**Hand-over after the visit to the verge-cutting contractor**

They want a carrying harness for brushcutters, of the kind sold as a passive exoskeleton: worn on the back, unpowered, and taking the tool's weight off the arms and partly off the shoulders. Crews cut road verges all day, also at dusk, and complain of sore shoulders and bruised right hips. We would sell about 8,000 a year.

**What it carries**
- A 12 kg tool at the right hip, hung by a closed ring of up to 8 mm wire. That ring is fixed by the tools.
- A proof load of 600 N for one minute.
- The tool must swing at least 30° fore and aft.
- The hip needs cushioning from the shaft over at least 150 mm width and 170 mm height.

**Letting go**
- In an emergency the wearer drops the tool with one gloved hand. With 12 kg hanging, the pull stays under 70 N, also when the harness is gritty. It must not let go by itself.
- The harness clauses of ISO 11806-1 apply.

**Fit**
- One harness is shared by a crew. Back length adjusts by at least 80 mm, in steps of 25 mm or less, without tools.
- Hip girth is 850 to 1,200 mm over work clothes.
- Mass is at most 2.2 kg without the tool.

**Surroundings**
- Rain, sweat, dust, plant sap and strong sun, from -10 to 40 °C.
- The wearer wants a small spanner, or a hank of spare cutting line, within reach at the waist.

**Money**
- Works cost should stay under €48, tooling spread over three years. Processes and suppliers are open.

**Design reasoning**

## What 12 kg at one hip does

The tool weighs 12 × 9.81 = 118 N. To clear the hip it hangs about 230 mm from the body's middle, which gives 118 × 0.23 = 27 N m sideways. I size the load path for the 600 N proof load.

The hook hangs midway between two slings, so each takes 300 N. With the front one leaning 29° outward and 12° forward, that becomes 300 / (cos 29° × cos 12°) = 350 N. I allow the tool 40° of swing, which puts 600 × sin 40° = 386 N along the release's axle.

## Choosing the way to the pelvis

| Question | Loses | Chosen |
|---|---|---|
| Where the weight goes | Soft shoulder harness: all 118 N stays on the shoulders. Hook on the belt alone: 27 N m on a 170 mm high belt is a 160 N couple at its edges | Padded yoke and belt joined by a rigid spine; the hip guard hangs on two slings |
| Spine | 3 mm aluminium plate, 130 × 415 mm: 437 g, and the slide is still to be added | Ribbed moulding, about 330 g (estimate) |
| Back length | Loose pin: gets lost in grass. Strap: cannot push | Sprung rocker in a row of windows |
| Release | Plain pin through the ring: at a friction of 0.4 it needs 2 × 0.4 × 118 = 94 N | Lever with its seat behind the axle |

## Keeping the chest buckle in the middle

The rear sling runs from the guard to the spine. The front sling runs to the chest buckle, which the shoulder straps hold up. That alone would drag the buckle to the right, so a strap and a padded rib band run round the left side to the spine.

On the right half the sling pulls 47° below level and the shoulder strap 66° above. Upright balance needs 350 × sin 47° / sin 66° = 280 N in the shoulder strap. The latch then sees 350 × cos 47° + 280 × cos 66° = 353 N. Each acetal prong carries half, over 2.5 × 7.5 mm at its root: 9 MPa in plain tension. The buckle's wings and strap bars bend, and are stressed more: about 47 MPa at 400 N, an estimate to be tested.

Straps adjust in ladder locks. The webbing climbs at 45° from a lip to a toothed bar, so the pull pinches its own tail. Lifting the lock's nose frees it. At the spine, each strap goes round a rail with 2 mm edge radii and twice through a three-bar glide. Of the six slots a side, 40 mm apart, the lower two stay clear of the slider at every back length; the straps use the second.

## A spine that changes length

The spine is 130 × 16 × 415 mm with 2 mm walls. It runs between a back plate on the yoke and a slider screwed over it, with 0.3 mm play. Six windows at 20 mm pitch give 100 mm of travel. Two lugs on the back plate meet end walls in the spine's channels, so the yoke cannot run off. At full length about 88 mm of slider still overlaps the spine.

The load share between hips and shoulders depends on how the straps are set, so the catch must hold the whole 600 N. On the window's 2 mm edge, 14 mm wide, that is 600 / (14 × 2) = 21 MPa. The tooth's upper face slopes 25°. The line from there to the pivot slopes atan(13/42) = 17°, so the pull passes 8° beyond the pivot and draws the tooth in. The catch's 4 mm pin spans 24.3 mm between the middles of its cheeks. With the load spread over the 20 mm wide catch, it bends at 600 × (24.3 / 4 − 20 / 8) / (π × 4³ / 32) = 340 MPa. Soft 304 yields at about 210 MPa, so the pin must become hardened 420; the model still has 304.

Eight M5 screws join the spine to the belt's plate and the slider to the yoke's. Their preload, 2 N m / (0.2 × 5 mm) = 2,000 N, would creep away in plastic. It passes instead through steel sleeves onto brass inserts.

## Letting go with one hand

The hook hangs on a D-ring, whose straight bar lies in a notched steel plate. Two fingers of a lever close the notch from below. Their seat, of 12 mm radius, is centred 2 mm behind the axle, so the tool presses the lever shut. A spring adds 3.6 × 45 = 162 N mm for the empty harness.

The red tab pulls at a 22 mm arm. At a friction of 0.2 the pull is (118 × (2 + 0.2 × 12) + 162) / 22 = 31 N. Notch and axle bring it to about 35 N, and to about 58 N at a friction of 0.4. The tab is a loop that a gloved finger can hook into.

When the tool swings, the ring bears sideways on one finger. I estimate 700 to 900 MPa in its neck against a yield of about 1,200. This is why lever and plate are hardened stainless steel.

## Pads, guard and belt pocket

Yoke and belt are sewn sleeves, 20 and 16 mm thick, each with a firm and a soft foam over PP sheet. The guard is a ribbed shell with a glued foam pad. Reflective patches sit on the shoulder tips and belt ends for dusk.

A yellow holder takes a spanner from above, or line through a wavy slot. It locks with its clip round a band of webbing on the belt.

The belt pad is 908 mm long, so that it carries well round the hips. The price is girth: it closes only to about 970 mm. The pad must lose 65 mm at each end, which gives 970 − 130 = 840 mm at the tightest and 1,350 − 130 = 1,220 mm at the widest, for less padding in front of the hips. This moves the right belt lock back to where the sling buckle hangs: that the two stay clear, and that the belt closes to 850 mm, must be checked on a sewn sample. The model still has the 908 mm pad.

## Making 8,000 a year

| Pieces | Material | Process and what it asks |
|---|---|---|
| Spine, belt locks | PA6-GF30 | Injection moulding; even walls, 1° draft |
| Slider, guard shell | PA6 | Injection moulding; slider drilled in line for its pin |
| Back and lumbar plates | PP | Injection moulding; inserts set by heat |
| Catch, shoulder locks, chest buckle | acetal | Injection moulding; a side core in the socket |
| Holder and clip | ASA, for sun | Injection moulding |
| Release plate, lever | stainless steel 420 | Progressive die, then hardened; 2.5 mm inner bends |
| Pins and catch spring; lever spring | stainless steel 304, but 420 for the catch pin; stainless spring steel 301 | Pins cold-headed, the catch pin then hardened; springs wound |
| Cloth, sheet foam, PP stiffeners | fabric, foam, PP | Steel-rule dies |
| Guard pad | foam | Foamed in a shut mould |
| Straps | woven polyester | Straight lengths, hot-cut |

The cost aim decides what gets a tool. Waist buckle, sling buckle, hook, glides and fasteners are bought. The chest buckle is ours because it joins four straps at set angles. The shoulder and belt locks are symmetrical, so one mould of each serves left and right. Nothing is powered, so there are no cables or hoses.

## Putting it together, and repairing it

1. Sew covers, linings and wall tape inside out, and turn the sleeves. Bind the thin rib band round its foam and stiffener.
2. Push in the stiffeners, rivet on the plates, push in the foam and close the opening by hand.
3. Shut the holder and its clip round their webbing on the belt, and screw the spine to the belt. Lay the yoke on it, screw on the slider, and pin in the catch over its spring.
4. Loop the slings through the guard, rivet on its release plate and glue in the pad.
5. Thread the other straps, sew them all, then fit ring, lever, spring and tab.

Spine and slider unscrew from behind with the pads closed. Catch and lever pins come out after an E-clip. Pockets in the guard's pad let a sling be cut off and resewn.

## Check against the brief

| Target | Verdict |
|---|---|
| 12 kg; 600 N for a minute | To be tested, once the catch's 4 mm pin is of hardened 420; the release fingers are then among the tightest places |
| Weight partly off the shoulders | Not shown; the share that reaches the belt must be measured on wearers |
| Ring of 8 mm wire | Met: the gate opens 10 mm |
| Swing of 30° | Met: 40° each way |
| Hip cushion 150 × 170 mm | Met: about 185 × 194 mm |
| Release under 70 N | To be tested; estimate 35 N clean, 58 N gritty |
| No release by itself | To be tested; the tool's weight and the spring press the lever shut |
| ISO 11806-1 | To be tested |
| Back length 80 mm, steps of 25 | Met: 100 mm in steps of 20 |
| Girth 850 to 1,200 mm | Missed: about 970 to 1,350 mm; the belt pad must be shortened at both ends |
| Mass 2.2 kg | To be weighed; I budgeted 1.7 kg, and the pieces add up to about 1.95 kg |
| Weather, sun and grit, -10 to 40 °C | To be tested |
| Spanner or line in reach | To be tested with gloves |
| €48 | Not costed; bought buckles, shared moulds and straight straps serve it. Parts, sewing and tooling over 3 × 8,000 = 24,000 harnesses must be added up before release |

Two more points are open. Only friction keeps the glides in place on their straps: they must be loaded wet and gritty, and need toothed bars if they creep. And dropping the tool does not stop its cutter. That must come from the tool: its throttle has to spring back to idle, and its clutch free the cutter, as the hand lets go. A tool that fails this must not be hung on the harness. The contractor has still to be asked whether his tools do it.

design.py (build123d, millimetres) builds the pieces and their assembly, and ends with product, the parts list, where each made piece names the folder of its shop programs. Its other words: bodies: what moves as one, the first standing still; joins: how the copies of a body hold; joints: a tree, each at 0 in the pose drawn; after: joints that move first; holds_by: the pair that keeps a setting, or hand, or load; stops: copies that meet at the end of a range; followers: pushed along until they touch; springs: their two ends; order: each copy with the way it comes from, and how far; show: about six seconds of the product at work; stands: false if it is held, hung or bolted down; set: formed after fitting; comes_out: pulls right out; slack: loose by nature, but captive; flexes: a piece that bends as the hinge; slings: cloth or cord fast to two bodies; limbs: a latch, tab or flap that bends as part of its piece; carries: the load of its use; yearly: how many are made in a year; spec: the ratings, loads, sizes and flows of such a product; turn: leaves its place by turning; aside: pushed off its place meanwhile; tools: tool points with their payload. Part 1 of 3:

FILE: design.py
"""Brushcutter harness: a padded yoke on a sliding spine, a rib band, a waist belt, and a hip guard with a quick-release hook.

Left and right are the wearer's. The left is +x, and the chest is toward -y.
"""

import math
from functools import cache

from build123d import *


# Cloth and webbing
WEB = 1.5  # thickness of all webbing
STRAP, WAIST_STRAP, RED_STRAP, KEEPER_STRAP = 25, 40, 15, 50  # widths of webbing
SLOT_PLAY = 2  # a slot is so much wider than its webbing
LAP_GAP = 0.1  # between two layers of a sewn loop
EASE = 3  # radius at which a loop comes back to its strap
TAIL_LOOP, TAIL_LEAN, TAIL_LAP = 5, 20, 8  # the pull loop at a strap's end: radius, angle and sewn length
TAPE = 0.5  # thickness of binding tape and of patches
COVER = (-0.5, 0)  # a layer is given by its two faces, measured outward from the cover's outside
PATCH = (TAPE, 2 * TAPE)  # knitted mesh and coated reflectors run over the binding into its seam, and keep that level throughout
STIFFENER = (-1.5, -0.5)
# Yoke and belt are sleeves that are sewn empty, and their binding is their side wall. It is topstitched on the flat cover, then sewn face to face to the lining
# with the sleeve inside out: each seam passes two layers of cloth, 1 mm, and no foam. The sleeve is turned through an opening along the lining's lower edge,
# which then takes stiffener, washers, the riveter's anvil and the foam, and is slip-stitched by hand, on the side away from the plate. The 8 mm rib band is bound through
SEAM = 10  # seam allowance: the binding lies so far on cover and lining
FOLD = 2 * TAPE + LAP_GAP  # height of the turned seam on the lining
YOKE_OPENING, BELT_OPENING = (0, 60, -1, 120), (-1, 130, -80, 0)  # the part of each half blank that the opening spans: x0, x1, y0, y1
FOAM_INSET, STUFFING_INSET, STIFFENER_INSET = 2, 1, 13  # from a pad's edge: the band's foam, the foam that fills out a sleeve, and the stiffeners
VENT_CORNER = 4
PIPING, PIPING_TURN = 3, (0, 30, 60)  # diameter; points of its end on the pad's rounded edge
THREAD, SMALL_BOX, LARGE_BOX = 0.5, 18, 28  # stitching: its width, and the sides of the two box stitches

# Yoke. In the flat, x runs up the back and over the shoulder, and y from the middle to the left.
BACK = 185  # from the middle of the body to the outside of yoke and belt
YOKE_FOOT = 468  # height of the back pad's lower edge
YOKE_LANE = 100  # the line along which the yoke's curves are measured
YOKE_CURVES = [(117, -46, 130), (22, -58, 100, 20), (10, -23, 205, 15), (16, -16, 270, 20), (7, -37, 112, 19)]  # run, angle, radius, slant
YOKE_OUTLINE = [(0, 0), (0, 83, 18), (36, 108, 20), (170, 108, 40), (255, 188, 140), (383, 197, 1100), (575, 232, 350), (651, 258, 15),
                (680, 176, 15), (575, 141, 400), (383, 119, 220), (302, 77, 600), (230, 31, 24), (230, 0)]  # x, y, corner radius
YOKE_EDGE = 4  # radius of the bound edge
YOKE_FIRM, YOKE_SOFT, YOKE_LINING = (-9.5, -1.5), (-19.5, -9.5), (-20, -19.5)
YOKE_VENTS = [(18, 113, 14, 34), (18, 113, 44, 64), (36, 113, 74, 94), *[(124, 212, y, y + 20) for y in (5, 35, 65)], (222, 244, 54, 96), (222, 244, 106, 136),
              (353, 421, 144, 170), (443, 505, 158, 184), (531, 587, 172, 198), (602, 644, 190, 216)]  # slots in the foam: x0, x1, y0, y1; the first two clear the rivets
SHOULDER_PIPING = [(563, 145), (537, 167, 6), (420, 154, 900), (340, 138, 200), (305, 138, 6), (300, 86)]
SHOULDER_MESH = [(585, 126), *SHOULDER_PIPING[1:-1], (297, 55), (440, 60)]
SHOULDER_REFLECTOR = [(632, 138), (700, 160), (670, 280), (596, 258)]
SHOULDER_LOCK_AT, SHOULDER_LOCK_TURN, SHOULDER_TAB = (644, 202), 21, 26  # on the pad's tip; the tab's sewn length
HANDLE_AT, HANDLE_SEWN = (230, 106), 20

# Belt. In the flat, x runs from the middle of the back round the right hip, and y up.
BELT_HEIGHT = 265  # of its middle line
BELT_CURVES = [(72, -36, 60), (2, -32, 180), (62, -58, 92)]
BELT_OUTLINE = [(0, -71), (185, -71, 200), (262, -57, 300), (340, -50, 200), (412, -50, 20), (454, -19, 15), (454, 19, 15), (412, 50, 20), (340, 50, 200), (252, 54, 200), (140, 99, 60), (0, 99)]
BELT_EDGE = 3
BELT_FIRM, BELT_SOFT, BELT_LINING = (-7.5, -1.5), (-15.5, -7.5), (-16, -15.5)
BELT_VENTS = ([(x, x + 20, -54, 78) for x in (8, 41)] + [(121, 141, -54, 74)] + [(x, x + 20, -54, 40) for x in (152, 183)]
              + [(x, x + 20, -37, 37) for x in (219, 248, 282, 311, 340, 376)] + [(405, 425, -24, 24)])  # the second clears the rivets
BELT_MESH = [(350, 38), (350, 110), (90, 110), (90, 78), (135, 78, 40), (240, 38, 150)]
BELT_REFLECTOR = [(364, -70), (470, -70), (470, 70), (364, 70)]
BELT_PATCH = [(364, -24), (379, -25, 5), (385, -33, 5), (470, -33), (470, 33), (385, 33, 5), (379, 25, 5), (364, 24)]
BELT_LOCK_AT, BELT_TAB = 409, 36

# Rib band. In the flat, x runs from its front end to the back, and y up.
BAND_FRONT, BAND_TURN, BAND_RISE, BAND_LEAN = (131, -103, 368), -44, 6, 7
BAND_CURVES = [(62, -31, 105, 8), (14, -57, 112, -7)]
BAND_LENGTH = 298
BAND_OUTLINE = [(-4, -45, 22), (60, -46, 400), (190, -36, 900), (BAND_LENGTH, -33, 16), (BAND_LENGTH, 44, 16), (130, 47, 900), (3, 47, 26)]
BAND_EDGE = 3
BAND_FOAM, BAND_LINING = (-7.5, -1.5), (-8, -7.5)
BAND_VENTS = [(x, x + 20, -22, 32) for x in (80, 143, 198)]
BAND_UPPER_MESH = [(60, 55), (92, 16, 18), (256, 22), (281, 55)]
BAND_LOWER_MESH = [(50, -54), (270, -54), (255, -12), (87, -21, 18)]
BAND_TOPSTITCHES = [(86, 32), (262, 32)], [(80, -29), (254, -21)]  # along the middle of each mesh
BAND_KEEPER = [(52, -8), (72, -8), (72, 2), (52, 2)]  # of 10 mm webbing
BAND_STITCH_IN, BAND_STRAP_IN = 29, 45  # from the band's ends: the box stitches, and the ends of its straps
SIDE_TACK = 51  # from the side strap's end to the row of stitches that crosses it before the band

# Mouldings
DRAFT, SHUT_OFF = 1, 4  # of walls, and of faces on which the halves of a mould meet
WALL = 2
RIB = 1.5
ROOT, POCKET_CORNER = 1, 1.5  # radii round a pocket's floor, and of its upright corners
RIVET, RIVET_HOLE, RIVET_HEAD, RIVET_DOME, RIVET_ROLL, RIVET_BORE = 4, 4.2, 7, 1.2, 6, 2.8  # semi-tubular, 4 x 8
RIVET_SEAT, RIVET_ROOM = 3, 11  # a moulding's thickness at a rivet, and the size of that seat
WASHER, WASHER_BORE, WASHER_THICK = 9, 4.3, 0.8
RIVET_GRIP = RIVET_SEAT + WEB + WASHER_THICK  # cover with stiffener, webbing and steel are equally thick
SCREW, SCREW_PITCH, SCREW_LENGTH = 5, 0.8, 12  # M5 with a locking patch, at 2 N m. Its 2000 N pass from head to sleeve to insert, all metal, and clamp no plastic
SLEEVE, SLEEVE_BORE, SLEEVE_LENGTH, SLEEVE_HOLE = 7, 5.4, 3, 6.92  # a split steel compression limiter, as long as slider and spine are thick there
INSERT, INSERT_LENGTH, INSERT_HEAD, INSERT_HEAD_HEIGHT = 6.5, 9.5, 8, 1  # brass, with knurls of 7, set by heat into a drafted hole, its head flush with the boss
INSERT_BOSS, BOSS_CORE, PEG, PEG_HOLE, PEG_SLOT = 13, 8.5, 4, 4.3, 6.5  # the slider sits on one peg, and a slot on the other clocks it
PIN, PIN_HOLE, PIN_HEAD, PIN_HEAD_HEIGHT, PIN_END_PLAY, PIN_TIP, PIN_EDGE = 4, 4.2, 7, 1.5, 0.4, 1.6, 0.4  # the pivots of catch and lever
E_CLIP, E_CLIP_BORE, E_CLIP_THICK, PIN_GROOVE = 7, 3.2, 0.6, 0.65  # DIN 6799

# Spine: x across, y up from its foot, z backward from its front face
SPINE_FOOT, SPINE_LENGTH = 215, 415
SPINE_WIDTH, SPINE_DEPTH = 130, 16
PLATE_DEPTH = 7  # from the pads to the spine
PANEL_HALF, PANEL_DEPTH, CHANNEL_HALF = 19, 8, 33  # the middle panel, and the channels beside it
SLOT_INNER, SLOT_OUTER = 45, 54
RAIL_EDGE, SLOT_END = 2, 3  # radii of all edges that webbing runs over, and of the slots' ends
SLOT_FIRST, SLOT_PITCH, SLOT_LENGTH, SLOT_COUNT = 158, 40, 32, 6
STRAP_SLOT = 1  # the slot that the side straps use
CHANNEL_FOOT = 145
TOOTH_FIRST, TOOTH_PITCH, TOOTH_COUNT = 172, 30, 4
WINDOW_FIRST, WINDOW_PITCH, WINDOW_COUNT = 238, 20, 6
WINDOW_WIDTH, WINDOW_HEIGHT, WINDOW_LIP = 16, 11, 0.5  # the panel stands so far past the rungs behind it
WINDOW_THROUGH = PANEL_DEPTH + WALL + ROOT  # a window goes through the panel and the radius at the foot of its rungs
HOOKING = 25  # the upper edges of window and tooth slope so far; a pull at them passes 8 degrees beyond the pivot and draws the tooth in
STRINGER, RUNG_TIE = 9.5, 3  # x of the ribs that flank the windows, and of those that back each rung
WINDOW_SET = 2  # the window that the catch is in
TRAVEL_DOWN, TRAVEL_UP = WINDOW_SET * WINDOW_PITCH, (WINDOW_COUNT - 1 - WINDOW_SET) * WINDOW_PITCH
LUG_LENGTH, LUG_WIDTH, LUG_TOP, STOP_PLAY = 12, 12.6, 13, 0.25  # the back plate's lugs in the channels
CATCH_LEVEL = WINDOW_FIRST + TRAVEL_DOWN
LUG_AT = SPINE_LENGTH - WALL - STOP_PLAY - TRAVEL_UP - LUG_LENGTH / 2 - CATCH_LEVEL
CHANNEL_STOP = CATCH_LEVEL + LUG_AT - LUG_LENGTH / 2 - TRAVEL_DOWN - STOP_PLAY

# Lumbar plate, in the spine's coordinates
LUMBAR_OUTLINE = [(-68, -2, 8), (68, -2, 8), (68, 134, 8), (-68, 134, 8)]
LUMBAR_SCREWS = [(x, y) for x in (-22, 22) for y in (22, 118)]
LUMBAR_RIVETS = [(x, y) for x in (-51, 51) for y in (16, 68, 120)]
LUMBAR_PEGS = [(0, 50), (0, 90)]
LUMBAR_RIBS = ((-39, 39), (36, 104))  # upright ones at these x, level ones at these y

# Back plate, slider and catch, as the spine, with y from the catch's tooth
BACK_OUTLINE = [(-72, -8, 6), (72, -8, 6), (87, 12, 6), (87, 96, 6), (-87, 96, 6), (-87, 12, 6)]
BACK_SCREWS = [(x, y) for x in (-77, 77) for y in (24, 84)]
BACK_RIVETS = [(side * x, y) for side in (-1, 1) for x, y in ((51, 15), (51, 80), (26, 45))]
BACK_PEGS = [(-77, 54), (77, 54)]
BACK_RIBS = ((-63, -39, 0, 39, 63), (30, 60))
SLIDE_PLAY = 0.3
SLIDER_FOOT, SLIDER_TOP, SLIDER_APRON = -11, 103, -52
SLIDER_RIBS, SLIDER_RIB_HEIGHT = (5, 34, 62, 88), 5  # the last runs right across, above the catch
SPRING_RIB, SPRING_RIB_HEIGHT = 71.5, 3.5  # a lower one runs across under the catch, and backs its spring
FLANGE_SEAT, FLANGE_THICK, FLANGE_HALF, FLANGE_FOOT, FLANGE_TOP = 3, SLEEVE_LENGTH, 87, 12, 96
SLIDER_BACK = SPINE_DEPTH + SLIDE_PLAY + WALL
PIVOT_Y, PIVOT_Z, CATCH_FORK = 48, 22, 28
CATCH_WIDTH, CATCH_WEB, CATCH_THUMB, CATCH_TOP, CATCH_PLATE, CATCH_SWING = 20, 2.5, 34, 8, 3, 14
CATCH_NOSE, CATCH_HUB, CATCH_BAYS = -55, 4.6, (-53.5, -45, -25, -4.5)  # from the pivot; the ribs between its pockets
CATCH_TOOTH_WIDTH, CATCH_TIP, CATCH_PLAY = 14, 6.5, 0.6  # the tooth goes right through its window, to this depth in the spine
CATCH_FLANK = [(-5.6, SLIDER_BACK), (-5.35, 13.5), (-3.4, CATCH_TIP)]  # its lower face, steep enough at the rung that a push draws it in as well
CATCH_HAUNCH, CATCH_BLEND, CATCH_ROOT, CATCH_TOOTH_WEB = 12.5, 6, 1.5, 3.5  # behind this depth the tooth keeps its full thickness; radii there and at its root
CATCH_TOOTH_CORE = [(-51, -3.5, 1.2), (-49.8, -13.3, 1.2), (-46, -13.3, 1.2), (-47.5, -3.5, 1.2)]  # a pocket in each side of the tooth, from the pivot
CATCH_SPRING_AT, CATCH_SPRING, CATCH_WIRE, CATCH_COILS, CATCH_FREE = 18, 8, 0.7, 4, 16
CATCH_FITTED = PIVOT_Z + CATCH_TOP - SLIDER_BACK
SPIGOT = 5.8

# Ladder locks and the chest buckle: x along the strap, z outward from the strap's underside
BAR, KEEL = 5.5, 3  # diameter of a strap bar; a keel inside the loop deepens it by so much along the pull
WRAP = BAR / 2 + WEB / 2 + 0.05  # radius of the webbing's middle round a bar
WRAP_LEAN, LOCK_LEAN = 45, 40  # a strap comes back from its bar at this angle: in a sewn loop, and in a lock
CLIMB = 45  # a strap climbs at this angle from a lock's lip to its bar, so that its pull pinches its tail on the lip
TAB_CLIMB, TAB_LEAN, TAB_WELL = 8, 25, 9  # the tab climbs to its bar and comes back at these angles; the bar lies low, in a well, so that the pull tips a lock by only 12 degrees
LIP = 3.2
LIP_LEVEL = 2 * WEB + LAP_GAP + LIP / 2  # its axis: tail and loaded webbing lie under it
BITE, BITE_TURNS = 0.4, (-30, 0, 30)  # sharp teeth along bar and lip stand so far proud, and sink into the webbing
LOCK_FOOT, LOCK_TOP, LOCK_WALL = 6.5, 15, 2
SHOULDER_LOCK_OUTLINE = [(0, -19.5, 6), (50, -19.5, 18), (69, 0, 12), (50, 19.5, 18), (0, 19.5, 6)]
SHOULDER_LOCK_WINDOWS, SHOULDER_LOCK_BARS = [(6, 20), (23.5, 43)], (13.5, 32)
BELT_LOCK_OUTLINE = [(0, -24, 2), (5, -29, 2), (54, -29, 5), (73, -11, 18), (73, 11, 18), (54, 29, 5), (5, 29, 2), (0, 24, 2)]
BELT_LOCK_WINDOWS, BELT_LOCK_BARS = [(8, 49)], (20, 38)
GLIDE_AT, GLIDE_BAR, GLIDE_PITCH, GLIDE_WIDTH = 84, 3, 10, 39
GLIDE_SLOT = 25.4  # a 1 inch slide, whose sides guide the webbing
CHEST_FACE, CHEST_HEIGHT = -148, 393
CHEST_HALF, CHEST_WIDTH, CHEST_BACK = 19, 41, LOCK_TOP - 11.5  # the socket's body
CHEST_WING = [(CHEST_HALF, -20.5), (22, -20.5), (33.5, -33, 1.5), (60, -8, 1.5), (50, 14.5, 2), (60, 10.5, 6), (68, 27.5, 5), (33.5, 43, 5), (24, 20.5, 2), (CHEST_HALF, 20.5)]
CHEST_HOLLOW = [(27.5, 19, 0.6), (40.5, 18, 5), (46.5, 7, 4), (46.5, 4, 1), (54.5, -4, 0.6), (48, 10.5, 3), (48.5, 14, 2), (54, 15, 0.6), (30.5, 26, 0.6)]  # in the wing's back
CHEST_CORES, CHEST_CORE = [(22, -16.5), (22, 17), (26, -22), (56, -6), (34.3, 38), (63.5, 25)], 2.2  # in its back, where bars and frame meet
CHEST_CHEEK = 2.5  # two cheeks in its back carry the ends of the lip
CHEST_WINDOW = [(23, -14, 1.2), (44, 6, 3), (39, 15, 3), (23, 16, 3)]
EYE_BAR_AT, EYE_TURN, EYE_SLOT = (49, 31.5), 66, 10  # the shoulder strap's bar, and the way the strap leaves it
LADDER_BAR_AT, LADDER_TURN, LADDER_WINDOW = (38.5, -11), -47, (-5.3, 8.5)

# Side-release latches: mouth and finger bay along the strap, then side wall, barb and prong
CHEST_LATCH, WAIST_LATCH, SLING_LATCH = (18, 16), (16, 26), (12, 12)
LATCH_FACE, LATCH_SIDE, BARB, PRONG, PRONG_NECK, LATCH_PLAY = 1.7, 2.2, 1.3, 2.5, 3.8, 0.3  # a prong thickens from its root to its barb
LATCH_DRAFT = 0.6  # of the socket's pocket; the prongs taper with it, and keep their play to their tips
BARB_HOOK = 12  # barb and seat are undercut by this angle, so that a pull draws the barb outward
WAIST_AT, WAIST_JOINT, WAIST_BAR = (0, -160, BELT_HEIGHT), 27, 41
WAIST_BUCKLE = dict(width=58, thick=13, body=52, bars=(-WAIST_JOINT - WAIST_BAR, WAIST_BAR - WAIST_JOINT), end=11, latch=WAIST_LATCH, frame=3.5, scoop=16)
SLING_BUCKLE = dict(width=34, thick=12, body=30, bars=(-37, 11), end=4, latch=SLING_LATCH, frame=3.5, tip=7)
SLING_BUCKLE_LEAN = 37  # from the strap that hangs on it

# Hip guard: x forward along it, y up from its top corners, z outward from its face
GUARD_AT, GUARD_TURN, GUARD_LEAN = (-206, -36, 202), 28, -3
GUARD_OUTLINE = [(-84, -201, 46), (86, -201, 32), (95, -90, 300), (95, 0, 18), (58, 21, 30), (-58, 21, 30), (-95, 0, 18), (-95, -90, 300)]
GUARD_PAD_OUTLINE = [*GUARD_OUTLINE[:3], (95, -2, 20), (-95, -2, 20), GUARD_OUTLINE[-1]]
GUARD_MIDDLE, GUARD_WING, GUARD_CURVE = 35, 12, 80  # half of the flat middle; the wings' angle, and the radius between
GUARD_RIM, GUARD_THICK, GUARD_EDGE, GUARD_PAD_EDGE = 10, 21, 5, 7
GUARD_BEAD, GUARD_BEAD_AT = 0.6, 6  # the rim steps out by so much, this far behind the face
GUARD_RIB_AT, GUARD_RIB_DEPTH, GUARD_RIB_FOOT = 14, 9.5, -180  # two ribs carry the hook's moment down the guard
PAD_POCKETS = [(24, 44, -176, -48), (52, 78, -160, -48), (28, 72, -22, 20)]  # x0, x1, y0, y1; the last clears a sling's loop
PAD_FLOOR = 13  # the pockets end so far behind the guard's face, and leave 8 mm of foam on the hip
SLING_OUT, SLING_DROP, SLING_TURNS = 14, -3, (-12, 20)  # each sling is looped round a bar in a window of its wing, and leans by this angle
GUARD_BAR, SLING_WINDOW, SLING_FRAME, SLING_FRAME_DEPTH = 8, (-14, 14, -7.5, 12.5), 2.5, 6
GUARD_WRAP = WRAP + (GUARD_BAR - BAR) / 2

# Tool release: x along the axle, y up, z outward, from the lever's axle
RELEASE_DROP, RELEASE_OUT = -24, 22
STEEL, BEND = 1.5, 2.5  # thickness and inner bend radius of plate and lever
RELEASE_WIDTH, LEVER_WIDTH = 25.4, 21.4
CHEEK_FOOT, CHEEK_TOP, RELIEF, RELEASE_PAD, RELEASE_PAD_HALF = -18, 18, 2, 15, 15
RELEASE_RIVETS = [(x, y) for x in (-7.5, 7.5) for y in (CHEEK_FOOT - RELIEF - RELEASE_PAD / 2, CHEEK_TOP + RELIEF + RELEASE_PAD / 2)]
NOTCH, NOTCH_TOP = 5.2, -6
OVER_CENTRE = 2  # notch and seat are centred so far behind the axle: the tool's weight presses the lever shut, and opening it lifts the tool by 1.5 mm
LEVER_SHUT, LEVER_SWING = 10, 90  # the handle stands so far above level, and swings down: the tab's arm is 22 mm at the start and 25 when the ring comes free
BRIDGE, BRIDGE_START, BRIDGE_END = 8, -14, 8  # the bridge's inside above the axle, and its ends along the handle; it reaches back over the fingers' necks
HANDLE_START, HANDLE_END, HANDLE_WIDTH, HANDLE_BAR, HANDLE_SLOT = 11, 26, 29, 4, 5
FINGER_SEAT, FINGER_BACK, FINGER_TIP, FINGER_ROOT, FINGER_HEEL = 12, 17, -64, -102, -154  # radii and angles about the seat's centre; the ring is free after 45 degrees
THROAT = 2.5  # radius behind the ring. When the hook swings, the ring's side bears on one finger, so the throat is short and the neck broad
COIL, COIL_WIRE, COIL_TURNS, COIL_PITCH, COIL_PRELOAD = 10.5, 1.6, 9, 1.8, 45  # 3.6 N mm a degree: 7 N down on the tab start the empty lever, and 13 N free its ring
# Under 12 kg, with friction at fingers, notch and axle, the pull is 30 N at a friction of 0.15, 35 N at 0.2, 45 N at 0.3, and 58 N at 0.4 (dry and gritty).
ARBOR, ARBOR_BORE, ARBOR_LENGTH = 8, 4.3, 18  # the spacer on the axle that centres the coil
COIL_LEG, COIL_SLOPE = 13, 40  # the leg under the handle; the slope of the leg on the plate
RED_HANG, RED_LEG, RED_LEAN, RED_RIVET, RED_WRAP = 8, 55, 10, 9, 3  # only the rivet joins the tab's legs: above it they are a loop, 120 round, that a gloved finger hooks into
GRIP_WIDTH, GRIP_CURVES, GRIP_END, GRIP_HOLE, GRIP_EYE = 12, [(44, 45, 22)], 5, 8, 29  # its rivet's hole, and a second like it in the open
# The hook is a D-shaped snap hook, 60 x 27: its straight back lies toward the guard, near the line of the load, and both ends slope away to the gate
HOOK_WIRE, HOOK_END, HOOK_SPAN, HOOK_REACH = 4.5, 5, 46, 18  # along the wire's middle: the radius of its ends, between their centres, and from these out to the gate
HOOK_SLOPE, HOOK_SHOULDER, HOOK_RIVET, HOOK_TIP = 38, 7, 14, 31
RING_WIDTH, RING_HEIGHT, RING_WIRE = 30, 17, 4  # inside the D-ring, whose straight bar lies on both fingers
HOOK_SWING = 40  # the hook rides on the ring's bow, and so swings fore and aft
GATE_SWING = 60  # it opens 10 mm

# Holder: x along the belt, y up, z outward from the belt
HOLDER_AT = (243, -4)
CLIP_HALF, CLIP_THICK, CLIP_FOOT, CLIP_TOP, CLIP_TOE = 14, 3, -60, 42, 14
KEEPER_AT, KEEPER_SEWN, KEEPER_RADIUS, KEEPER_RAMP = -2, 9, 2.3, 45
HOLDER_SEAT, HOLDER_FLOOR, HOLDER_FACE, HOLDER_WALL = 8, 10, 29, 2.6
HOLDER_HALF, HOLDER_FOOT, HOLDER_TOP = 21, -52, 37
HOLDER_OUTLINE = [(-13, HOLDER_FOOT, 7), (13, HOLDER_FOOT, 7), (HOLDER_HALF, -43, 11), (HOLDER_HALF, HOLDER_TOP, 16), (-HOLDER_HALF, HOLDER_TOP, 16), (-HOLDER_HALF, -43, 11)]
HOLDER_SCREWS = [(-6, -43), (6, -43)]  # in the clip's toe
HOLDER_TONGUE, HOLDER_SLOPE, HOLDER_BROW = 44, 22, 14  # the head's top; the rim slopes back from this height to this depth
NOSE_HALF, NOSE_TIP, NOSE_BACK, NOSE_WAIST, NOSE_FACE = 9, -62, 17, 21, 27  # a rounded lobe under the rim, hollow from behind
HOLDER_STEP, HOLDER_CORNER, HOLDER_BAND, HOLDER_BLEND = KEEPER_AT + KEEPER_STRAP / 2, 6, 4, 1.8  # the head's square face hangs on the keeper's upper edge
# The head hooks through the tongue above the keeper, and the screws shut the toe below it: a closed loop round the webbing, good for 100 N
CLAW_AT, CLAW_HALF, CLAW_POST, CLAW_LIP, CLAW_THICK, CLAW_PLAY = 31, 8, 3, 4, 1.4, 0.2
# A wavy slot parts the two lips of its face. A spanner drops in behind them from above, or a hank of spare line is worked in through the slot
LIPS_FOOT, LIPS_TOP, LIPS_LEVEL = -35, 14, 28
WAVE_WIDTH, WAVE_SWING, WAVE_PITCH, WAVE_RADIUS, WAVE_COUNT = 8, 6, 9.5, 4.5, 4
GRIP_RIBS, GRIP_FIRST, GRIP_PITCH = 19, -35, 3
TAPPING, TAPPING_LENGTH, TAPPING_PILOT, TAPPING_HOLE = 2.9, 9.5, 2.3, 3.2

# Straps. Each is a straight length of woven webbing; its steps only say how it hangs. A tail is listed from its loop to its lock, a span from its lock onward,
# and a list's last entry is the run after its last step. A step is (run, angle, radius, turn); on the two straps at the spine, which lie in folds, it has a slant as on the yoke.
SHORT_LAP, LONG_LAP = 10, 22  # sewn lengths of the loops at the buckles
SLING_LAP, HANGER_LAP, HANGER_LEAN = 38, 26, 29  # sewn lengths of the loops at the guard, and the hanger's lean from its face
SHOULDER_TAIL = [(36, -17, 100, 52), 9]
CHEST_TAIL = [(33, 17, 55, 36), (0, -36, 24, -34), (0, 7, 26, 90), 3]
WAIST_TAIL = [(33, -12, 120, 20), (0, 79, 41, 85), 21]
REAR_TAIL = [(67, -175, 3, -56), (18, -26, 3, -8), 3]
BAND_TAIL = [(64, -186, 4, 35), 11]
SHOULDER_SPAN = [(0, 39, 30, 90), (0, -23, 27, 5), (0, -28, 25, 69)]  # its loop follows at once
WAIST_SPAN = [(24, -49, 42), 48]
SIDE_SPAN = [(2, -60, 24, 66), (0, -16, 152, -67), (0, -15, 60, 20), 29]
FRONT_SPAN = [(7, 58, 26, 90), (0, -60, 18, -19), (0, 95, 35, -84), (0, 25, 35, 5), (0, -17, 53, -87), (0, -30, 63, 62), 31]  # it turns its face to the hip by a slack arch, not by a twist
REAR_SPAN = [(8, 30, 8, -6), (10, -81, 8, 24), (63, -75, 56, 59), (44, -54, 10, -52), 70]
BAND_SPAN = [(7, -87, 5, -9), (19, 45, 20, -15), 45]
HANDLE_SPAN = [(20, 83, 4), (44, -127, 4), (53, 44, 40), 4]


# ---- Flat blanks, and how they are curved


def rim(corners, inset=0, half=False):
    """The lines and arcs round corners (x, y, radius), drawn in by inset. half: the last side is a middle line."""
    points = [Vector(*corner[:2]) for corner in corners]
    way = math.copysign(1, sum(a.cross(b).Z for a, b in zip(points, points[1:] + points[:1])))
    sides = [(b - a).normalized() for a, b in zip(points, points[1:] + points[:1])]
    inward = [Vector(-side.Y, side.X) * way for side in sides]
    turns = []
    for k, (point, corner) in enumerate(zip(points, corners)):
        turn = math.atan2(sides[k - 1].cross(sides[k]).Z, sides[k - 1].dot(sides[k]))
        if half and k in (0, len(points) - 1):
            point += inward[k - 1 if k else 0] * inset
        else:
            point += (inward[k - 1] + inward[k]) * (inset / (1 + math.cos(turn)))
        radius = max(corner[2] - inset * way * math.copysign(1, turn), 0) if len(corner) > 2 else 0
        reach = radius * math.tan(abs(turn) / 2)
        turns.append((point - sides[k - 1] * reach, point + sides[k] * reach))
    edges = []
    for k, (start, end) in enumerate(turns):
        if (end - start).length > 1e-6:
            edges.append(Edge.make_tangent_arc(start, sides[k - 1], end))
        edges.append(Edge.make_line(end, turns[(k + 1) % len(turns)][0]))
    return edges


def pattern(corners, inset=0, half=False, holes=(), hole=RIVET_HOLE):
    """A flat face inside corners, with round holes."""
    face = Face(Wire(rim(corners, inset, half)), [Pos(*at) * Wire.make_circle(hole / 2) for at in holes])
    return face if face.normal_at().Z > 0 else -face


def field(x0, x1, y0, y1, radius=1):
    """A rectangle with round corners."""
    return pattern([(x0, y0, radius), (x1, y0, radius), (x1, y1, radius), (x0, y1, radius)])


def pair(x0, x1, y0, y1, radius=1):
    """A field, and its mirror image across x = 0."""
    return [field(x0, x1, y0, y1, radius), field(-x1, -x0, y0, y1, radius)]


def curl(along, pivot):
    """Where a length of cloth ends that starts along x and rolls round an axis at height pivot."""
    return Pos(0, 0, pivot) * Rot(0, -math.degrees(along / pivot), 0) * Pos(0, 0, -pivot)


class Form:
    """The way a blank is curved. A step is (run, angle, radius, slant): a straight run, then a roll toward +z about a line at that slant."""

    def __init__(self, steps, end=0, lane=0):
        self.rolls, self.starts, self.turns = [], [], []
        flat, shaped = Pos(0, lane), Location()
        for run, angle, radius, *slant in steps:
            self.starts.append(shaped * flat)
            flat = flat * Pos(run, 0)
            self.turns.append(shaped * flat)
            length, pivot, slant = radius * math.radians(abs(angle)), math.copysign(radius, angle), slant[0] if slant else 0
            line = flat * Rot(0, 0, slant)
            self.rolls.append((line, shaped, length, pivot))
            shaped = shaped * line * curl(length, pivot) * Pos(-length, 0) * line.inverse()
            flat = flat * Pos(length / math.cos(math.radians(slant)), 0)
        self.starts.append(shaped * flat)
        self.flat_end = flat * Pos(end, 0)
        self.end = shaped * self.flat_end

    def at(self, x, y, z=0):
        """Where a point of the flat comes to lie, with its axes."""
        place = Location()
        for line, before, length, pivot in self.rolls:
            along = min((line.inverse() * Pos(x, y)).position.X, length)
            if along <= 0:
                break
            place = before * line * curl(along, pivot) * Pos(-along, 0) * line.inverse()
        return place * Pos(x, y, z)


class Lay:
    """The way a strap lies. A step is (run, angle, radius, turn): a straight run, then a curve toward +z that is turned so far about the strap; at 90 it curves edgeways."""

    def __init__(self, steps, end=0):
        self.steps, self.last_run = [(*step, 0)[:4] for step in steps], end
        self.starts, self.turns = [Location()], []
        for run, angle, radius, turn in self.steps:
            self.turns.append(self.starts[-1] * Pos(run, 0))
            self.starts.append(self.turns[-1] * Rot(turn, 0, 0) * curl(radius * math.radians(abs(angle)), math.copysign(radius, angle)) * Rot(-turn, 0, 0))
        self.end = self.starts[-1] * Pos(end, 0)


def other_hand(steps):
    """A strap's steps as they lie on the wearer's other side."""
    return [(run, angle, radius, -turn) for run, angle, radius, turn in steps]


def divided(faces, line):
    """The faces before a line, and those beyond it."""
    plane = Plane(line * Rot(0, 90, 0))
    parts = [part for face in faces for part in face.split(plane, Keep.ALL)]
    return [[part for part in parts if (plane.to_local_coords(part.center()).Z > 0) == beyond] for beyond in (False, True)]


def crossing(edge, x):
    """The y at which a line or an arc passes x."""
    if edge.geom_type == GeomType.LINE:
        a, b = edge @ 0, edge @ 1
        return a.Y + (b.Y - a.Y) * (x - a.X) / (b.X - a.X)
    centre = edge.arc_center
    return centre.Y + math.copysign(math.sqrt(max(edge.radius**2 - (x - centre.X) ** 2, 0)), (edge @ 0.5).Y - centre.Y)


def rolled(face, pivot, layer):
    """The solids that a face gives when it is rolled about an axis along y: lofts through its sections from corner to corner."""
    stations = sorted(corner.X for corner in face.vertices())
    for x0, x1 in zip(stations, stations[1:]):
        if x1 - x0 < 1e-4:
            continue
        middle, count = (x0 + x1) / 2, max(4, math.ceil(abs((x1 - x0) / pivot) * 6))
        sides = sorted((e for e in face.edges() if ((e @ 0).X - middle) * ((e @ 1).X - middle) < 0), key=lambda e: crossing(e, middle))
        for near, far in zip(sides[::2], sides[1::2]):
            sections = []
            for x in (x0 + (x1 - x0) * k / count for k in range(count + 1)):
                y0 = crossing(near, x)
                y1 = max(crossing(far, x), y0 + 0.1)
                sections.append(curl(x, pivot) * Wire.make_polygon([(0, y0, layer[0]), (0, y1, layer[0]), (0, y1, layer[1]), (0, y0, layer[1])]))
            yield Solid.make_loft(sections)


def joined(solids):
    """Solids that meet face to face, as one."""
    return solids[0].fuse(*solids[1:], glue=True, tol=1e-4) if len(solids) > 1 else solids[0]


def draped(face, form, layer):
    """A blank as it lies on a form, between the two faces of a layer."""
    solids, rest, shaped = [], [face], Location()
    flat = lambda part: Solid.extrude(Pos(0, 0, layer[0]) * part, (0, 0, layer[1] - layer[0]))
    for line, before, length, pivot in form.rolls:
        straight, rest = divided(rest, line)
        curved, rest = divided(rest, line * Pos(length, 0))
        solids += [before * flat(part) for part in straight]
        solids += [before * line * solid for part in curved for solid in rolled(line.inverse() * part, pivot, layer)]
        shaped = before * line * curl(length, pivot) * Pos(-length, 0) * line.inverse()
    return joined(solids + [shaped * flat(part) for part in rest])


def binding(edges, form, radius, inside, turned=False):
    """Tape round a pad's edges, which run clockwise, from the cover to the lining at the depth inside. turned: it folds back over its seam with the lining."""
    reach, back = radius + SEAM, inside - (FOLD if turned else TAPE)
    outer = [(-reach, TAPE), (0, TAPE, radius), (0, back, radius), (-reach, back), (-reach, inside)]
    allowance = [(-radius, inside), (-radius, inside - TAPE), (TAPE - reach, inside - TAPE), (TAPE - reach, back + TAPE)] if turned else []
    inner = [(-TAPE, back + TAPE, radius - TAPE), (-TAPE, 0, radius - TAPE), (-reach, 0)]
    section, solids = Wire(rim(outer + allowance + inner)), []
    for edge in edges:
        count = max(5, math.ceil(edge.length / 12))
        spots = [(edge @ (k / count), edge % (k / count)) for k in range(count + 1)]
        places = [form.at(point.X, point.Y) * Plane((0, 0, 0), (-way.Y, way.X, 0), way).location for point, way in spots]
        solids.append(Solid.make_loft([place * section for place in places]))
    return joined(solids)


def webbing(form, width, holes=()):
    """The blank of a strap: a straight length off the roll, with the places of its rivet holes."""
    length = form.flat_end.position.X
    return pattern([(0, -width / 2), (length, -width / 2), (length, width / 2), (0, width / 2)], holes=[hole.position for hole in holes])


def dive(radius, lean, drop, ease=EASE):
    """The straight run by which a strap that leaves a loop at an angle comes down to a level that lies drop below the loop's axis."""
    return (radius * math.cos(math.radians(lean)) - ease * (1 - math.cos(math.radians(lean))) + drop) / math.sin(math.radians(lean))


def loop_length(radius=WRAP, lean=WRAP_LEAN, ease=EASE):
    """From a loop's bar to where its two layers meet."""
    return (radius + ease) * math.sin(math.radians(lean)) + dive(radius, lean, radius - WEB - LAP_GAP, ease) * math.cos(math.radians(lean))


def raised_loop(climb, lean, ease):
    """The steps of a doubled strap that climbs to a bar, goes round it and comes back on top; and how far on and how high that bar lies."""
    outer, length = ease + WEB + LAP_GAP, loop_length(WRAP, lean, ease)
    ahead, high, _ = (Pos(0, WEB / 2 + outer) * Rot(0, 0, climb) * Pos(length, WRAP - outer)).position
    return [(climb, outer), (length, 180 + lean, WRAP), (dive(WRAP, lean, WRAP - WEB - LAP_GAP, ease), -lean - climb, ease)], ahead, high


def loop_in(lap, side=1, radius=WRAP, lean=WRAP_LEAN):
    """Steps from a strap's lapped end round a bar, until it runs back under that end."""
    return [(lap, -side * lean, EASE), (dive(radius, lean, radius - WEB - LAP_GAP), side * (180 + lean), radius)]


def loop_out(run, side=-1, radius=WRAP, lean=WRAP_LEAN):
    """Steps from a strap round a bar, until its end lies on it."""
    return [(run, side * (180 + lean), radius), (dive(radius, lean, radius - WEB - LAP_GAP), -side * lean, EASE)]


def opposite(place):
    """The same place on the wearer's other side; its own y is turned round."""
    plane, flip = Plane(place), lambda v: Vector(-v.X, v.Y, v.Z)
    return Plane(flip(plane.origin), flip(plane.x_dir), flip(plane.z_dir)).location


def polar(radius, angle):
    return radius * math.cos(math.radians(angle)), radius * math.sin(math.radians(angle))


# ---- Where the parts of the harness lie

LOCK_LOOP, LIP_AHEAD, BAR_LEVEL = raised_loop(CLIMB, LOCK_LEAN, (LIP + WEB) / 2)  # a lock's lip lies so far ahead of its bar
TAB_LOOP, TAB_AHEAD, TAB_LEVEL = raised_loop(TAB_CLIMB, TAB_LEAN, EASE)
YOKE_FORM = Form(YOKE_CURVES, lane=YOKE_LANE)
BELT_FORM = Form(BELT_CURVES)
BAND_FORM = Form(BAND_CURVES)
YOKE = Plane((0, BACK, YOKE_FOOT), (0, 0, 1), (0, 1, 0)).location
BELT = Plane((0, BACK, BELT_HEIGHT), (-1, 0, 0), (0, 1, 0)).location
BAND = Pos(BAND_FRONT) * Rot(0, 0, BAND_TURN) * Plane.YZ.location * Rot(0, 0, BAND_RISE) * Rot(BAND_LEAN, 0, 0)
SPINE = Plane((0, BACK + PLATE_DEPTH, SPINE_FOOT), (-1, 0, 0), (0, 1, 0)).location
SLIDER = SPINE * Pos(0, CATCH_LEVEL)
CATCH = SLIDER * Pos(0, PIVOT_Y, PIVOT_Z)
SHOULDER_LOCK = YOKE * YOKE_FORM.at(*SHOULDER_LOCK_AT, PATCH[1]) * Rot(0, 0, SHOULDER_LOCK_TURN)  # the left one
BELT_LOCK = BELT * BELT_FORM.at(BELT_LOCK_AT, 0, PATCH[1] + TAPE)  # the right one
HOLDER = opposite(BELT * BELT_FORM.at(*HOLDER_AT, TAPE) * Rot(0, 0, 180))
CHEST = Plane((0, CHEST_FACE + LOCK_TOP, CHEST_HEIGHT), (1, 0, 0), (0, -1, 0)).location
EYE = Pos(*EYE_BAR_AT) * Rot(0, 0, EYE_TURN)  # on the chest buckle's left wing
LADDER = Pos(*LADDER_BAR_AT) * Rot(0, 0, LADDER_TURN)
WAIST = Plane(WAIST_AT, (1, 0, 0), (0, -1, 0)).location * Pos(WAIST_JOINT, 0)
GUARD = Pos(GUARD_AT) * Rot(0, 0, GUARD_TURN) * Plane((0, 0, 0), (0, -1, 0), (-1, 0, 0)).location * Rot(GUARD_LEAN, 0, 0)
WINGS = [Pos(side * GUARD_MIDDLE, 0) * Rot(0, side * GUARD_WING, 0) * Pos(side * SLING_OUT, 0) for side in (1, -1)]  # front and rear, on the guard
GUARD_BARS = [wing * Pos(0, SLING_DROP, -WALL / 2) * Rot(0, 0, turn) for wing, turn in zip(WINGS, SLING_TURNS)]  # each along its x
GUARD_RIVETS = [(x, y + RELEASE_DROP) for x, y in RELEASE_RIVETS]
RELEASE = GUARD * Pos(0, RELEASE_DROP, RELEASE_OUT)
LEVER = RELEASE * Rot(-LEVER_SHUT, 0, 0)
RED_TAB = LEVER * Pos(0, BRIDGE + STEEL / 2, HANDLE_END - HANDLE_BAR / 2) * Rot(LEVER_SHUT - RED_HANG, 0, 0) * Rot(0, 0, -90)  # x hangs down
RING = RELEASE * Pos(0, -FINGER_SEAT - RING_HEIGHT + RING_WIDTH / 2, -OVER_CENTRE)  # the centre of its bow
HOOK = RING * Pos(0, HOOK_WIRE - HOOK_END - RING_WIDTH / 2 - HOOK_WIRE / 2 + 0.05) * Rot(90, 0, 90)  # the centre of its upper end; z hangs down, and x points outward

# A strap and its tail weave through a glide together, and go once round the spine's rail between.
WEAVE = GLIDE_BAR / 2 + WEB + LAP_GAP
WEAVE_ANGLE = math.degrees(math.asin(2 * WEAVE / GLIDE_PITCH))
WEAVE_RUN = GLIDE_PITCH * math.cos(math.radians(WEAVE_ANGLE))
WEAVE_WIDE, WEAVE_TIGHT = WEAVE + (WEB + LAP_GAP) / 2, WEAVE - (WEB + LAP_GAP) / 2
RAIL_GAP = WEB / 2 + 0.2
GLIDE = SPINE * Pos(GLIDE_AT, SLOT_FIRST + STRAP_SLOT * SLOT_PITCH, WEAVE_WIDE - RAIL_GAP) * Rot(180, 0, 0)  # the right one, z forward


def round_rail(run):
    """Steps from a tail through a glide, round the spine's rail and back through the glide."""
    radius, across, deep = WEAVE_TIGHT, SPINE_WIDTH / 2 - SLOT_OUTER + 2 * RAIL_GAP, SPINE_DEPTH + 2 * RAIL_GAP
    lead = GLIDE_AT - GLIDE_PITCH - SPINE_WIDTH / 2 - RAIL_GAP
    weave = lambda run, way, outer, middle: [(run, way * WEAVE_ANGLE, outer), (WEAVE_RUN, -2 * way * WEAVE_ANGLE, middle), (WEAVE_RUN, way * WEAVE_ANGLE, outer)]
    rail = [(lead - radius, -90, radius), (deep - WEB - LAP_GAP - 2 * radius, 90, radius), (across - 2 * radius, 90, radius), (deep - 2 * radius, 90, radius)]
    return weave(run, -1, WEAVE_TIGHT, WEAVE_WIDE) + rail + weave(lead + across - radius, 1, WEAVE_WIDE, WEAVE_TIGHT)


# ---- Straps: each runs from its tail's loop through its lock to its far end

TAIL = loop_in(TAIL_LAP, 1, TAIL_LOOP, TAIL_LEAN)
OVER_BINDING = (BAND_STRAP_IN - 22, -4, 20)  # a strap lifts off the band's lining before the binding


def at_lip(place, bar=0):
    """Where a strap that has gone round a lock's bar leaves its lip, underneath."""
    return place * Pos(bar + LIP_AHEAD, 0, WEB / 2)


def through_lock(tail, span, far=(), end=0):
    """A strap's lay, and its own place where it leaves the lock's lip. The tail's last entry is its run into the lock."""
    loaded, (length, *wrap), (back, *pinched) = LOCK_LOOP
    head = TAIL + tail[:-1] + [(tail[-1], *pinched), (back, *wrap), (length, *loaded)]
    lay = Lay(head + span + list(far), end)
    return lay, lay.starts[len(head)]


def through_glide(tail, span, far, end):
    """A strap's form, and its own place at the glide's middle."""
    head = TAIL + tail[:-1] + round_rail(tail[-1])
    form = Form(head + span + far, end)
    return form, form.starts[len(head)] * Pos(-GLIDE_PITCH, 0, WEAVE_WIDE)


def lapped(curve, lap):
    """The step by which a loop's end lies back along the last curve of its strap, on the side of +z."""
    _, angle, radius, turn = curve
    return 0, -math.copysign(math.degrees(lap / radius), angle), radius - math.copysign(WEB + LAP_GAP, angle) * math.cos(math.radians(turn)), -turn


def lock_tab(sewn, bar):
    """A short loop round a lock's first bar, both ends lying on the pad."""
    run = sewn + bar - TAB_AHEAD
    return Form([(run, *TAB_LOOP[0]), *TAB_LOOP[1:]], run)


def laid(strap_and_mark, place):
    """Where a strap lies when its mark is brought to a place."""
    return place * strap_and_mark[1].inverse()


SHOULDER_STRAP = through_lock(SHOULDER_TAIL, SHOULDER_SPAN, loop_out(loop_length(), side=1) + [lapped(SHOULDER_SPAN[-1], SHORT_LAP)])
WAIST_WEBBING = through_lock(WAIST_TAIL, WAIST_SPAN[:-1], loop_out(WAIST_SPAN[-1]), LONG_LAP)
SIDE_STRAP = through_lock(CHEST_TAIL, SIDE_SPAN[:-1], [(SIDE_SPAN[-1], *OVER_BINDING[1:])], OVER_BINDING[0])
FRONT_SLING = through_lock(other_hand(CHEST_TAIL[:-1]) + CHEST_TAIL[-1:], FRONT_SPAN[:-1], loop_out(FRONT_SPAN[-1]), LONG_LAP)
REAR_SLING = through_glide(REAR_TAIL, REAR_SPAN[:-1], loop_out(REAR_SPAN[-1], radius=GUARD_WRAP), SLING_LAP)
BAND_STRAP = through_glide(BAND_TAIL, BAND_SPAN[:-1], [(BAND_SPAN[-1], *OVER_BINDING[1:])], OVER_BINDING[0])
HANGER_RUN = loop_length(GUARD_WRAP) + HANGER_LAP + loop_length()  # both ends lap its middle, one on each side
HANGER = Form(loop_in(HANGER_LAP, radius=GUARD_WRAP) + loop_out(HANGER_RUN), HANGER_LAP)
HANDLE_RUNS = [run for run, angle, radius in HANDLE_SPAN[1:-1]] + [2 * HANDLE_SPAN[-1]]
HANDLE = Form(HANDLE_SPAN[:-1] + [(run, *step[1:]) for run, step in zip(HANDLE_RUNS[::-1], HANDLE_SPAN[-2::-1])], HANDLE_SEWN)
SHOULDER_TAB_FORM = lock_tab(SHOULDER_TAB, SHOULDER_LOCK_BARS[0])
BELT_TAB_FORM = lock_tab(BELT_TAB, BELT_LOCK_BARS[0])
RAMP = (CLIP_THICK + TAPE - 2 * KEEPER_RADIUS * (1 - math.cos(math.radians(KEEPER_RAMP)))) / math.sin(math.radians(KEEPER_RAMP))
KEEPER = Form([(KEEPER_SEWN, KEEPER_RAMP, KEEPER_RADIUS), (RAMP, -KEEPER_RAMP, KEEPER_RADIUS), (2 * CLIP_HALF, -KEEPER_RAMP, KEEPER_RADIUS), (RAMP, KEEPER_RAMP, KEEPER_RADIUS)], KEEPER_SEWN)
RED_DIVE = dive(RED_WRAP, RED_LEAN, -(STEEL + WEB) / 2)
RED = Form([(RED_LEG, -RED_LEAN, EASE), (RED_DIVE, 180 + 2 * RED_LEAN, RED_WRAP), (RED_DIVE, -RED_LEAN, EASE)], RED_LEG)
RED_LENGTH = RED_LEG + (RED_WRAP + EASE) * math.sin(math.radians(RED_LEAN)) + RED_DIVE * math.cos(math.radians(RED_LEAN))
GRIP = Form(GRIP_CURVES, GRIP_END)
GRIP_OUTLINE = [(x, side * GRIP_WIDTH / 2, 4) for x, side in ((0, -1), (GRIP.flat_end.position.X, -1), (GRIP.flat_end.position.X, 1), (0, 1))]

SHOULDER_STRAP_AT = laid(SHOULDER_STRAP, at_lip(SHOULDER_LOCK, SHOULDER_LOCK_BARS[1]))
WAIST_WEBBING_AT = laid(WAIST_WEBBING, at_lip(BELT_LOCK, BELT_LOCK_BARS[1]))
SIDE_STRAP_AT = laid(SIDE_STRAP, at_lip(CHEST * LADDER))
FRONT_SLING_AT = laid(FRONT_SLING, opposite(at_lip(CHEST * LADDER)))
REAR_SLING_AT = laid(REAR_SLING, GLIDE * Rot(180, 0, 0))
BAND_STRAP_AT = laid(BAND_STRAP, opposite(GLIDE * Rot(180, 0, 0)))
HANGER_LINE = GUARD * GUARD_BARS[0] * Rot(0, 0, 90) * Rot(0, -HANGER_LEAN, 0) * Pos(0, 0, GUARD_WRAP)  # x runs up it, z outward
HANGER_AT = HANGER_LINE * Rot(180, 0, 0) * HANGER.starts[2].inverse()
SLING = HANGER_LINE * Pos(HANGER_RUN, 0, WRAP) * Rot(0, SLING_BUCKLE_LEAN, 0) * Pos(-SLING_BUCKLE["bars"][0], 0)
HANDLE_PLACE = YOKE * YOKE_FORM.at(*HANDLE_AT, WEB / 2) * Rot(0, 0, -90)
SHOULDER_TAB_AT = SHOULDER_LOCK * Pos(-SHOULDER_TAB, 0, WEB / 2)
BELT_TAB_AT = BELT_LOCK * Pos(-BELT_TAB, 0, WEB / 2)
KEEPER_PLACE = HOLDER * Pos(-KEEPER.end.position.X / 2, KEEPER_AT, WEB / 2 - TAPE)
RED_PLACE = RED_TAB * Pos(RED_LENGTH, 0, (STEEL + WEB) / 2) * Rot(0, 180, 0)

RED_RIVET_AT = RED_TAB * Pos(RED_LENGTH - RED_RIVET, 0)
GRIP_PLACE = RED_RIVET_AT * Pos(-GRIP_HOLE, 0)


# ---- Pads: cover, stiffener, foam and lining, sewn together by the binding


def on_pad(corners, outline, edge, half=True, inset=0):
    """A patch, trimmed to the edge of a pad's cover."""
    return (pattern(corners, inset) & pattern(outline, edge, half)).face()


def yoke_blank(inset, hole=0, half=True):
    """The left half of one of the yoke's layers, with holes for the back plate's rivets."""
    rivets = [(y + SPINE_FOOT + CATCH_LEVEL - YOKE_FOOT, x) for x, y in BACK_RIVETS if x > 0]
    return pattern(YOKE_OUTLINE, inset, half, rivets if hole else (), hole)


def belt_blank(inset, hole=0):
    """The right half of one of the belt's layers, with holes for the lumbar plate's rivets."""
    rivets = [(x, y + SPINE_FOOT - BELT_HEIGHT) for x, y in LUMBAR_RIVETS if x > 0]
    return pattern(BELT_OUTLINE, inset, True, rivets if hole else (), hole)


def slip_stitch(blank, edge, opening):
    """The thread that shuts a sleeve's opening, beside the binding's fold."""
    return ((blank(edge + SEAM) - blank(edge + SEAM + THREAD)) & field(*opening, 0)).face()


def vented(blank, slots):
    """A foam blank with eight-sided air slots."""
    cut = VENT_CORNER
    return (blank - [pattern([(x0, y0 + cut), (x0 + cut, y0), (x1 - cut, y0), (x1, y0 + cut), (x1, y1 - cut), (x1 - cut, y1), (x0 + cut, y1), (x0, y1 - cut)]) for x0, x1, y0, y1 in slots]).face()


# Each blank with its form and its layer
WEBBING = (-WEB / 2, WEB / 2)
BLANKS = {
    "yoke cover": (yoke_blank(YOKE_EDGE, RIVET_HOLE), YOKE_FORM, COVER),
    "shoulder stiffener": (yoke_blank(STIFFENER_INSET, RIVET_HOLE, half=False), YOKE_FORM, STIFFENER),
    "yoke firm foam": (vented(yoke_blank(STUFFING_INSET), YOKE_VENTS), YOKE_FORM, YOKE_FIRM),
    "yoke soft foam": (vented(yoke_blank(STUFFING_INSET), YOKE_VENTS), YOKE_FORM, YOKE_SOFT),
    "yoke lining": (yoke_blank(YOKE_EDGE), YOKE_FORM, YOKE_LINING),
    "yoke slip stitch": (slip_stitch(yoke_blank, YOKE_EDGE, YOKE_OPENING), YOKE_FORM, (YOKE_LINING[0] - THREAD, YOKE_LINING[0])),
    "shoulder mesh": (on_pad(SHOULDER_MESH, YOKE_OUTLINE, YOKE_EDGE, inset=0.4 * PIPING), YOKE_FORM, PATCH),
    "shoulder reflector": (on_pad(SHOULDER_REFLECTOR, YOKE_OUTLINE, YOKE_EDGE), YOKE_FORM, PATCH),
    "belt cover": (belt_blank(BELT_EDGE, RIVET_HOLE), BELT_FORM, COVER),
    "belt stiffener": (belt_blank(STIFFENER_INSET, RIVET_HOLE), BELT_FORM, STIFFENER),
    "belt firm foam": (vented(belt_blank(STUFFING_INSET), BELT_VENTS), BELT_FORM, BELT_FIRM),
    "belt soft foam": (vented(belt_blank(STUFFING_INSET), BELT_VENTS), BELT_FORM, BELT_SOFT),
    "belt lining": (belt_blank(BELT_EDGE), BELT_FORM, BELT_LINING),
    "belt slip stitch": (slip_stitch(belt_blank, BELT_EDGE, BELT_OPENING), BELT_FORM, (BELT_LINING[0] - THREAD, BELT_LINING[0])),
    "belt mesh": (on_pad(BELT_MESH, BELT_OUTLINE, BELT_EDGE), BELT_FORM, PATCH),
    "belt reflector": (on_pad(BELT_REFLECTOR, BELT_OUTLINE, BELT_EDGE), BELT_FORM, PATCH),
    "belt patch": (on_pad(BELT_PATCH, BELT_OUTLINE, BELT_EDGE), BELT_FORM, (PATCH[1], PATCH[1] + TAPE)),
    "band cover": (pattern(BAND_OUTLINE, BAND_EDGE), BAND_FORM, COVER),
    "band stiffener": (pattern(BAND_OUTLINE, STIFFENER_INSET), BAND_FORM, STIFFENER),
    "band foam": (vented(pattern(BAND_OUTLINE, FOAM_INSET), BAND_VENTS), BAND_FORM, BAND_FOAM),
    "band lining": (pattern(BAND_OUTLINE, BAND_EDGE), BAND_FORM, BAND_LINING),
    "band upper mesh": (on_pad(BAND_UPPER_MESH, BAND_OUTLINE, BAND_EDGE, half=False), BAND_FORM, PATCH),
    "band lower mesh": (on_pad(BAND_LOWER_MESH, BAND_OUTLINE, BAND_EDGE, half=False), BAND_FORM, PATCH),
    "band keeper": (pattern(BAND_KEEPER), BAND_FORM, (0, WEB)),
    "shoulder tab": (webbing(SHOULDER_TAB_FORM, STRAP), SHOULDER_TAB_FORM, WEBBING),
    "belt tab": (webbing(BELT_TAB_FORM, WAIST_STRAP), BELT_TAB_FORM, WEBBING),
    "handle": (webbing(HANDLE, STRAP), HANDLE, WEBBING),
    "holder keeper": (webbing(KEEPER, KEEPER_STRAP), KEEPER, WEBBING),
    "band strap": (webbing(BAND_STRAP[0], STRAP), BAND_STRAP[0], WEBBING),
    "rear sling": (webbing(REAR_SLING[0], STRAP), REAR_SLING[0], WEBBING),
    "hanger strap": (webbing(HANGER, STRAP), HANGER, WEBBING),
    "red tab": (webbing(RED, RED_STRAP, [Pos(RED_RIVET, 0), RED.flat_end * Pos(-RED_RIVET, 0)]), RED, WEBBING),
    "pull grip": (pattern(GRIP_OUTLINE, holes=[(GRIP_HOLE, 0), (GRIP_EYE, 0)]), GRIP, (-STEEL / 2, STEEL / 2)),
}
# Each strap that runs through a ladder lock, with its lay and its width
STRAPS = {"shoulder strap": (SHOULDER_STRAP[0], STRAP), "waist strap": (WAIST_WEBBING[0], WAIST_STRAP), "side strap": (SIDE_STRAP[0], STRAP), "front sling": (FRONT_SLING[0], STRAP)}


@cache
def curved(name):
    return draped(*BLANKS[name])


def cloth(name, whole=None, mirrored=None):
    """A cut and curved piece. whole: the blank is one half of it, about this plane. mirrored: it is the mirror image about this plane."""
    with BuildPart() as piece:
        add(curved(name))
        if whole:
            mirror(about=whole)
        if mirrored:
            mirror(about=mirrored, mode=Mode.REPLACE)
    return piece.part


def lock_strap(name, mirrored=False):
    """The webbing's section, drawn along each run and swung round each curve of its lay."""
    lay, width = STRAPS[name]
    with BuildSketch(Plane.YZ) as cut:
        Rectangle(width, WEB)
    section, lengths = cut.sketch.face(), []
    for start, bend, (run, angle, radius, turn) in zip(lay.starts, lay.turns, lay.steps):
        if run:
            lengths.append(start * Solid.extrude(section, (run, 0, 0)))
        pivot = Axis((0, 0, math.copysign(radius, angle)), (0, -angle, 0)).located(Rot(turn, 0, 0))
        lengths.append(bend * Solid.revolve(section, abs(angle), pivot))
    if lay.last_run:
        lengths.append(lay.starts[-1] * Solid.extrude(section, (lay.last_run, 0, 0)))
    with BuildPart() as strap:
        add(joined(lengths))
        if mirrored:
            mirror(about=Plane.XZ, mode=Mode.REPLACE)
    return strap.part


def make_yoke_cover():
    return cloth("yoke cover", whole=Plane.XZ)


def make_left_shoulder_stiffener():
    return cloth("shoulder stiffener")


def make_right_shoulder_stiffener():
    return cloth("shoulder stiffener", mirrored=Plane.XZ)


def make_yoke_firm_foam():
    return cloth("yoke firm foam", whole=Plane.XZ)


def make_yoke_soft_foam():
    return cloth("yoke soft foam", whole=Plane.XZ)


def make_yoke_lining():
    return cloth("yoke lining", whole=Plane.XZ)


def make_left_shoulder_mesh():
    return cloth("shoulder mesh")


def make_right_shoulder_mesh():
    return cloth("shoulder mesh", mirrored=Plane.XZ)


def make_left_shoulder_reflector():
    return cloth("shoulder reflector")


def make_right_shoulder_reflector():
    return cloth("shoulder reflector", mirrored=Plane.XZ)


def make_belt_cover():
    return cloth("belt cover", whole=Plane.YZ)


def make_belt_stiffener():
    return cloth("belt stiffener", whole=Plane.YZ)


def make_belt_firm_foam():
    return cloth("belt firm foam", whole=Plane.YZ)


def make_belt_soft_foam():
    return cloth("belt soft foam", whole=Plane.YZ)


def make_belt_lining():
    return cloth("belt lining", whole=Plane.YZ)


def make_right_belt_mesh():
    return cloth("belt mesh")


def make_left_belt_mesh():
    return cloth("belt mesh", mirrored=Plane.YZ)


def make_belt_reflector():
    return cloth("belt reflector")


def make_belt_patch():
    return cloth("belt patch")


def make_band_cover():
    return cloth("band cover")


def make_band_stiffener():
    return cloth("band stiffener")


def make_band_foam():
    return cloth("band foam")


def make_band_lining():
    return cloth("band lining")


def make_band_upper_mesh():
    return cloth("band upper mesh")


def make_band_lower_mesh():
    return cloth("band lower mesh")


def make_band_keeper():
    return cloth("band keeper")


def make_shoulder_tab():
    return cloth("shoulder tab")


def make_belt_tab():
    return cloth("belt tab")


def make_handle():
    return cloth("handle")


def make_holder_keeper():
    return cloth("holder keeper")


def make_side_strap():
    return lock_strap("side strap")


def make_band_strap():
    return cloth("band strap")


def make_front_sling():
    return lock_strap("front sling")


def make_hanger_strap():
    return cloth("hanger strap")


def make_rear_sling():
    return cloth("rear sling")


def make_red_tab():
    return cloth("red tab")


def make_pull_grip():
    return cloth("pull grip")


def make_left_shoulder_strap():
    return lock_strap("shoulder strap")


def make_right_shoulder_strap():
    return lock_strap("shoulder strap", mirrored=True)


def make_right_waist_strap():
    return lock_strap("waist strap")


def make_left_waist_strap():
    return lock_strap("waist strap", mirrored=True)
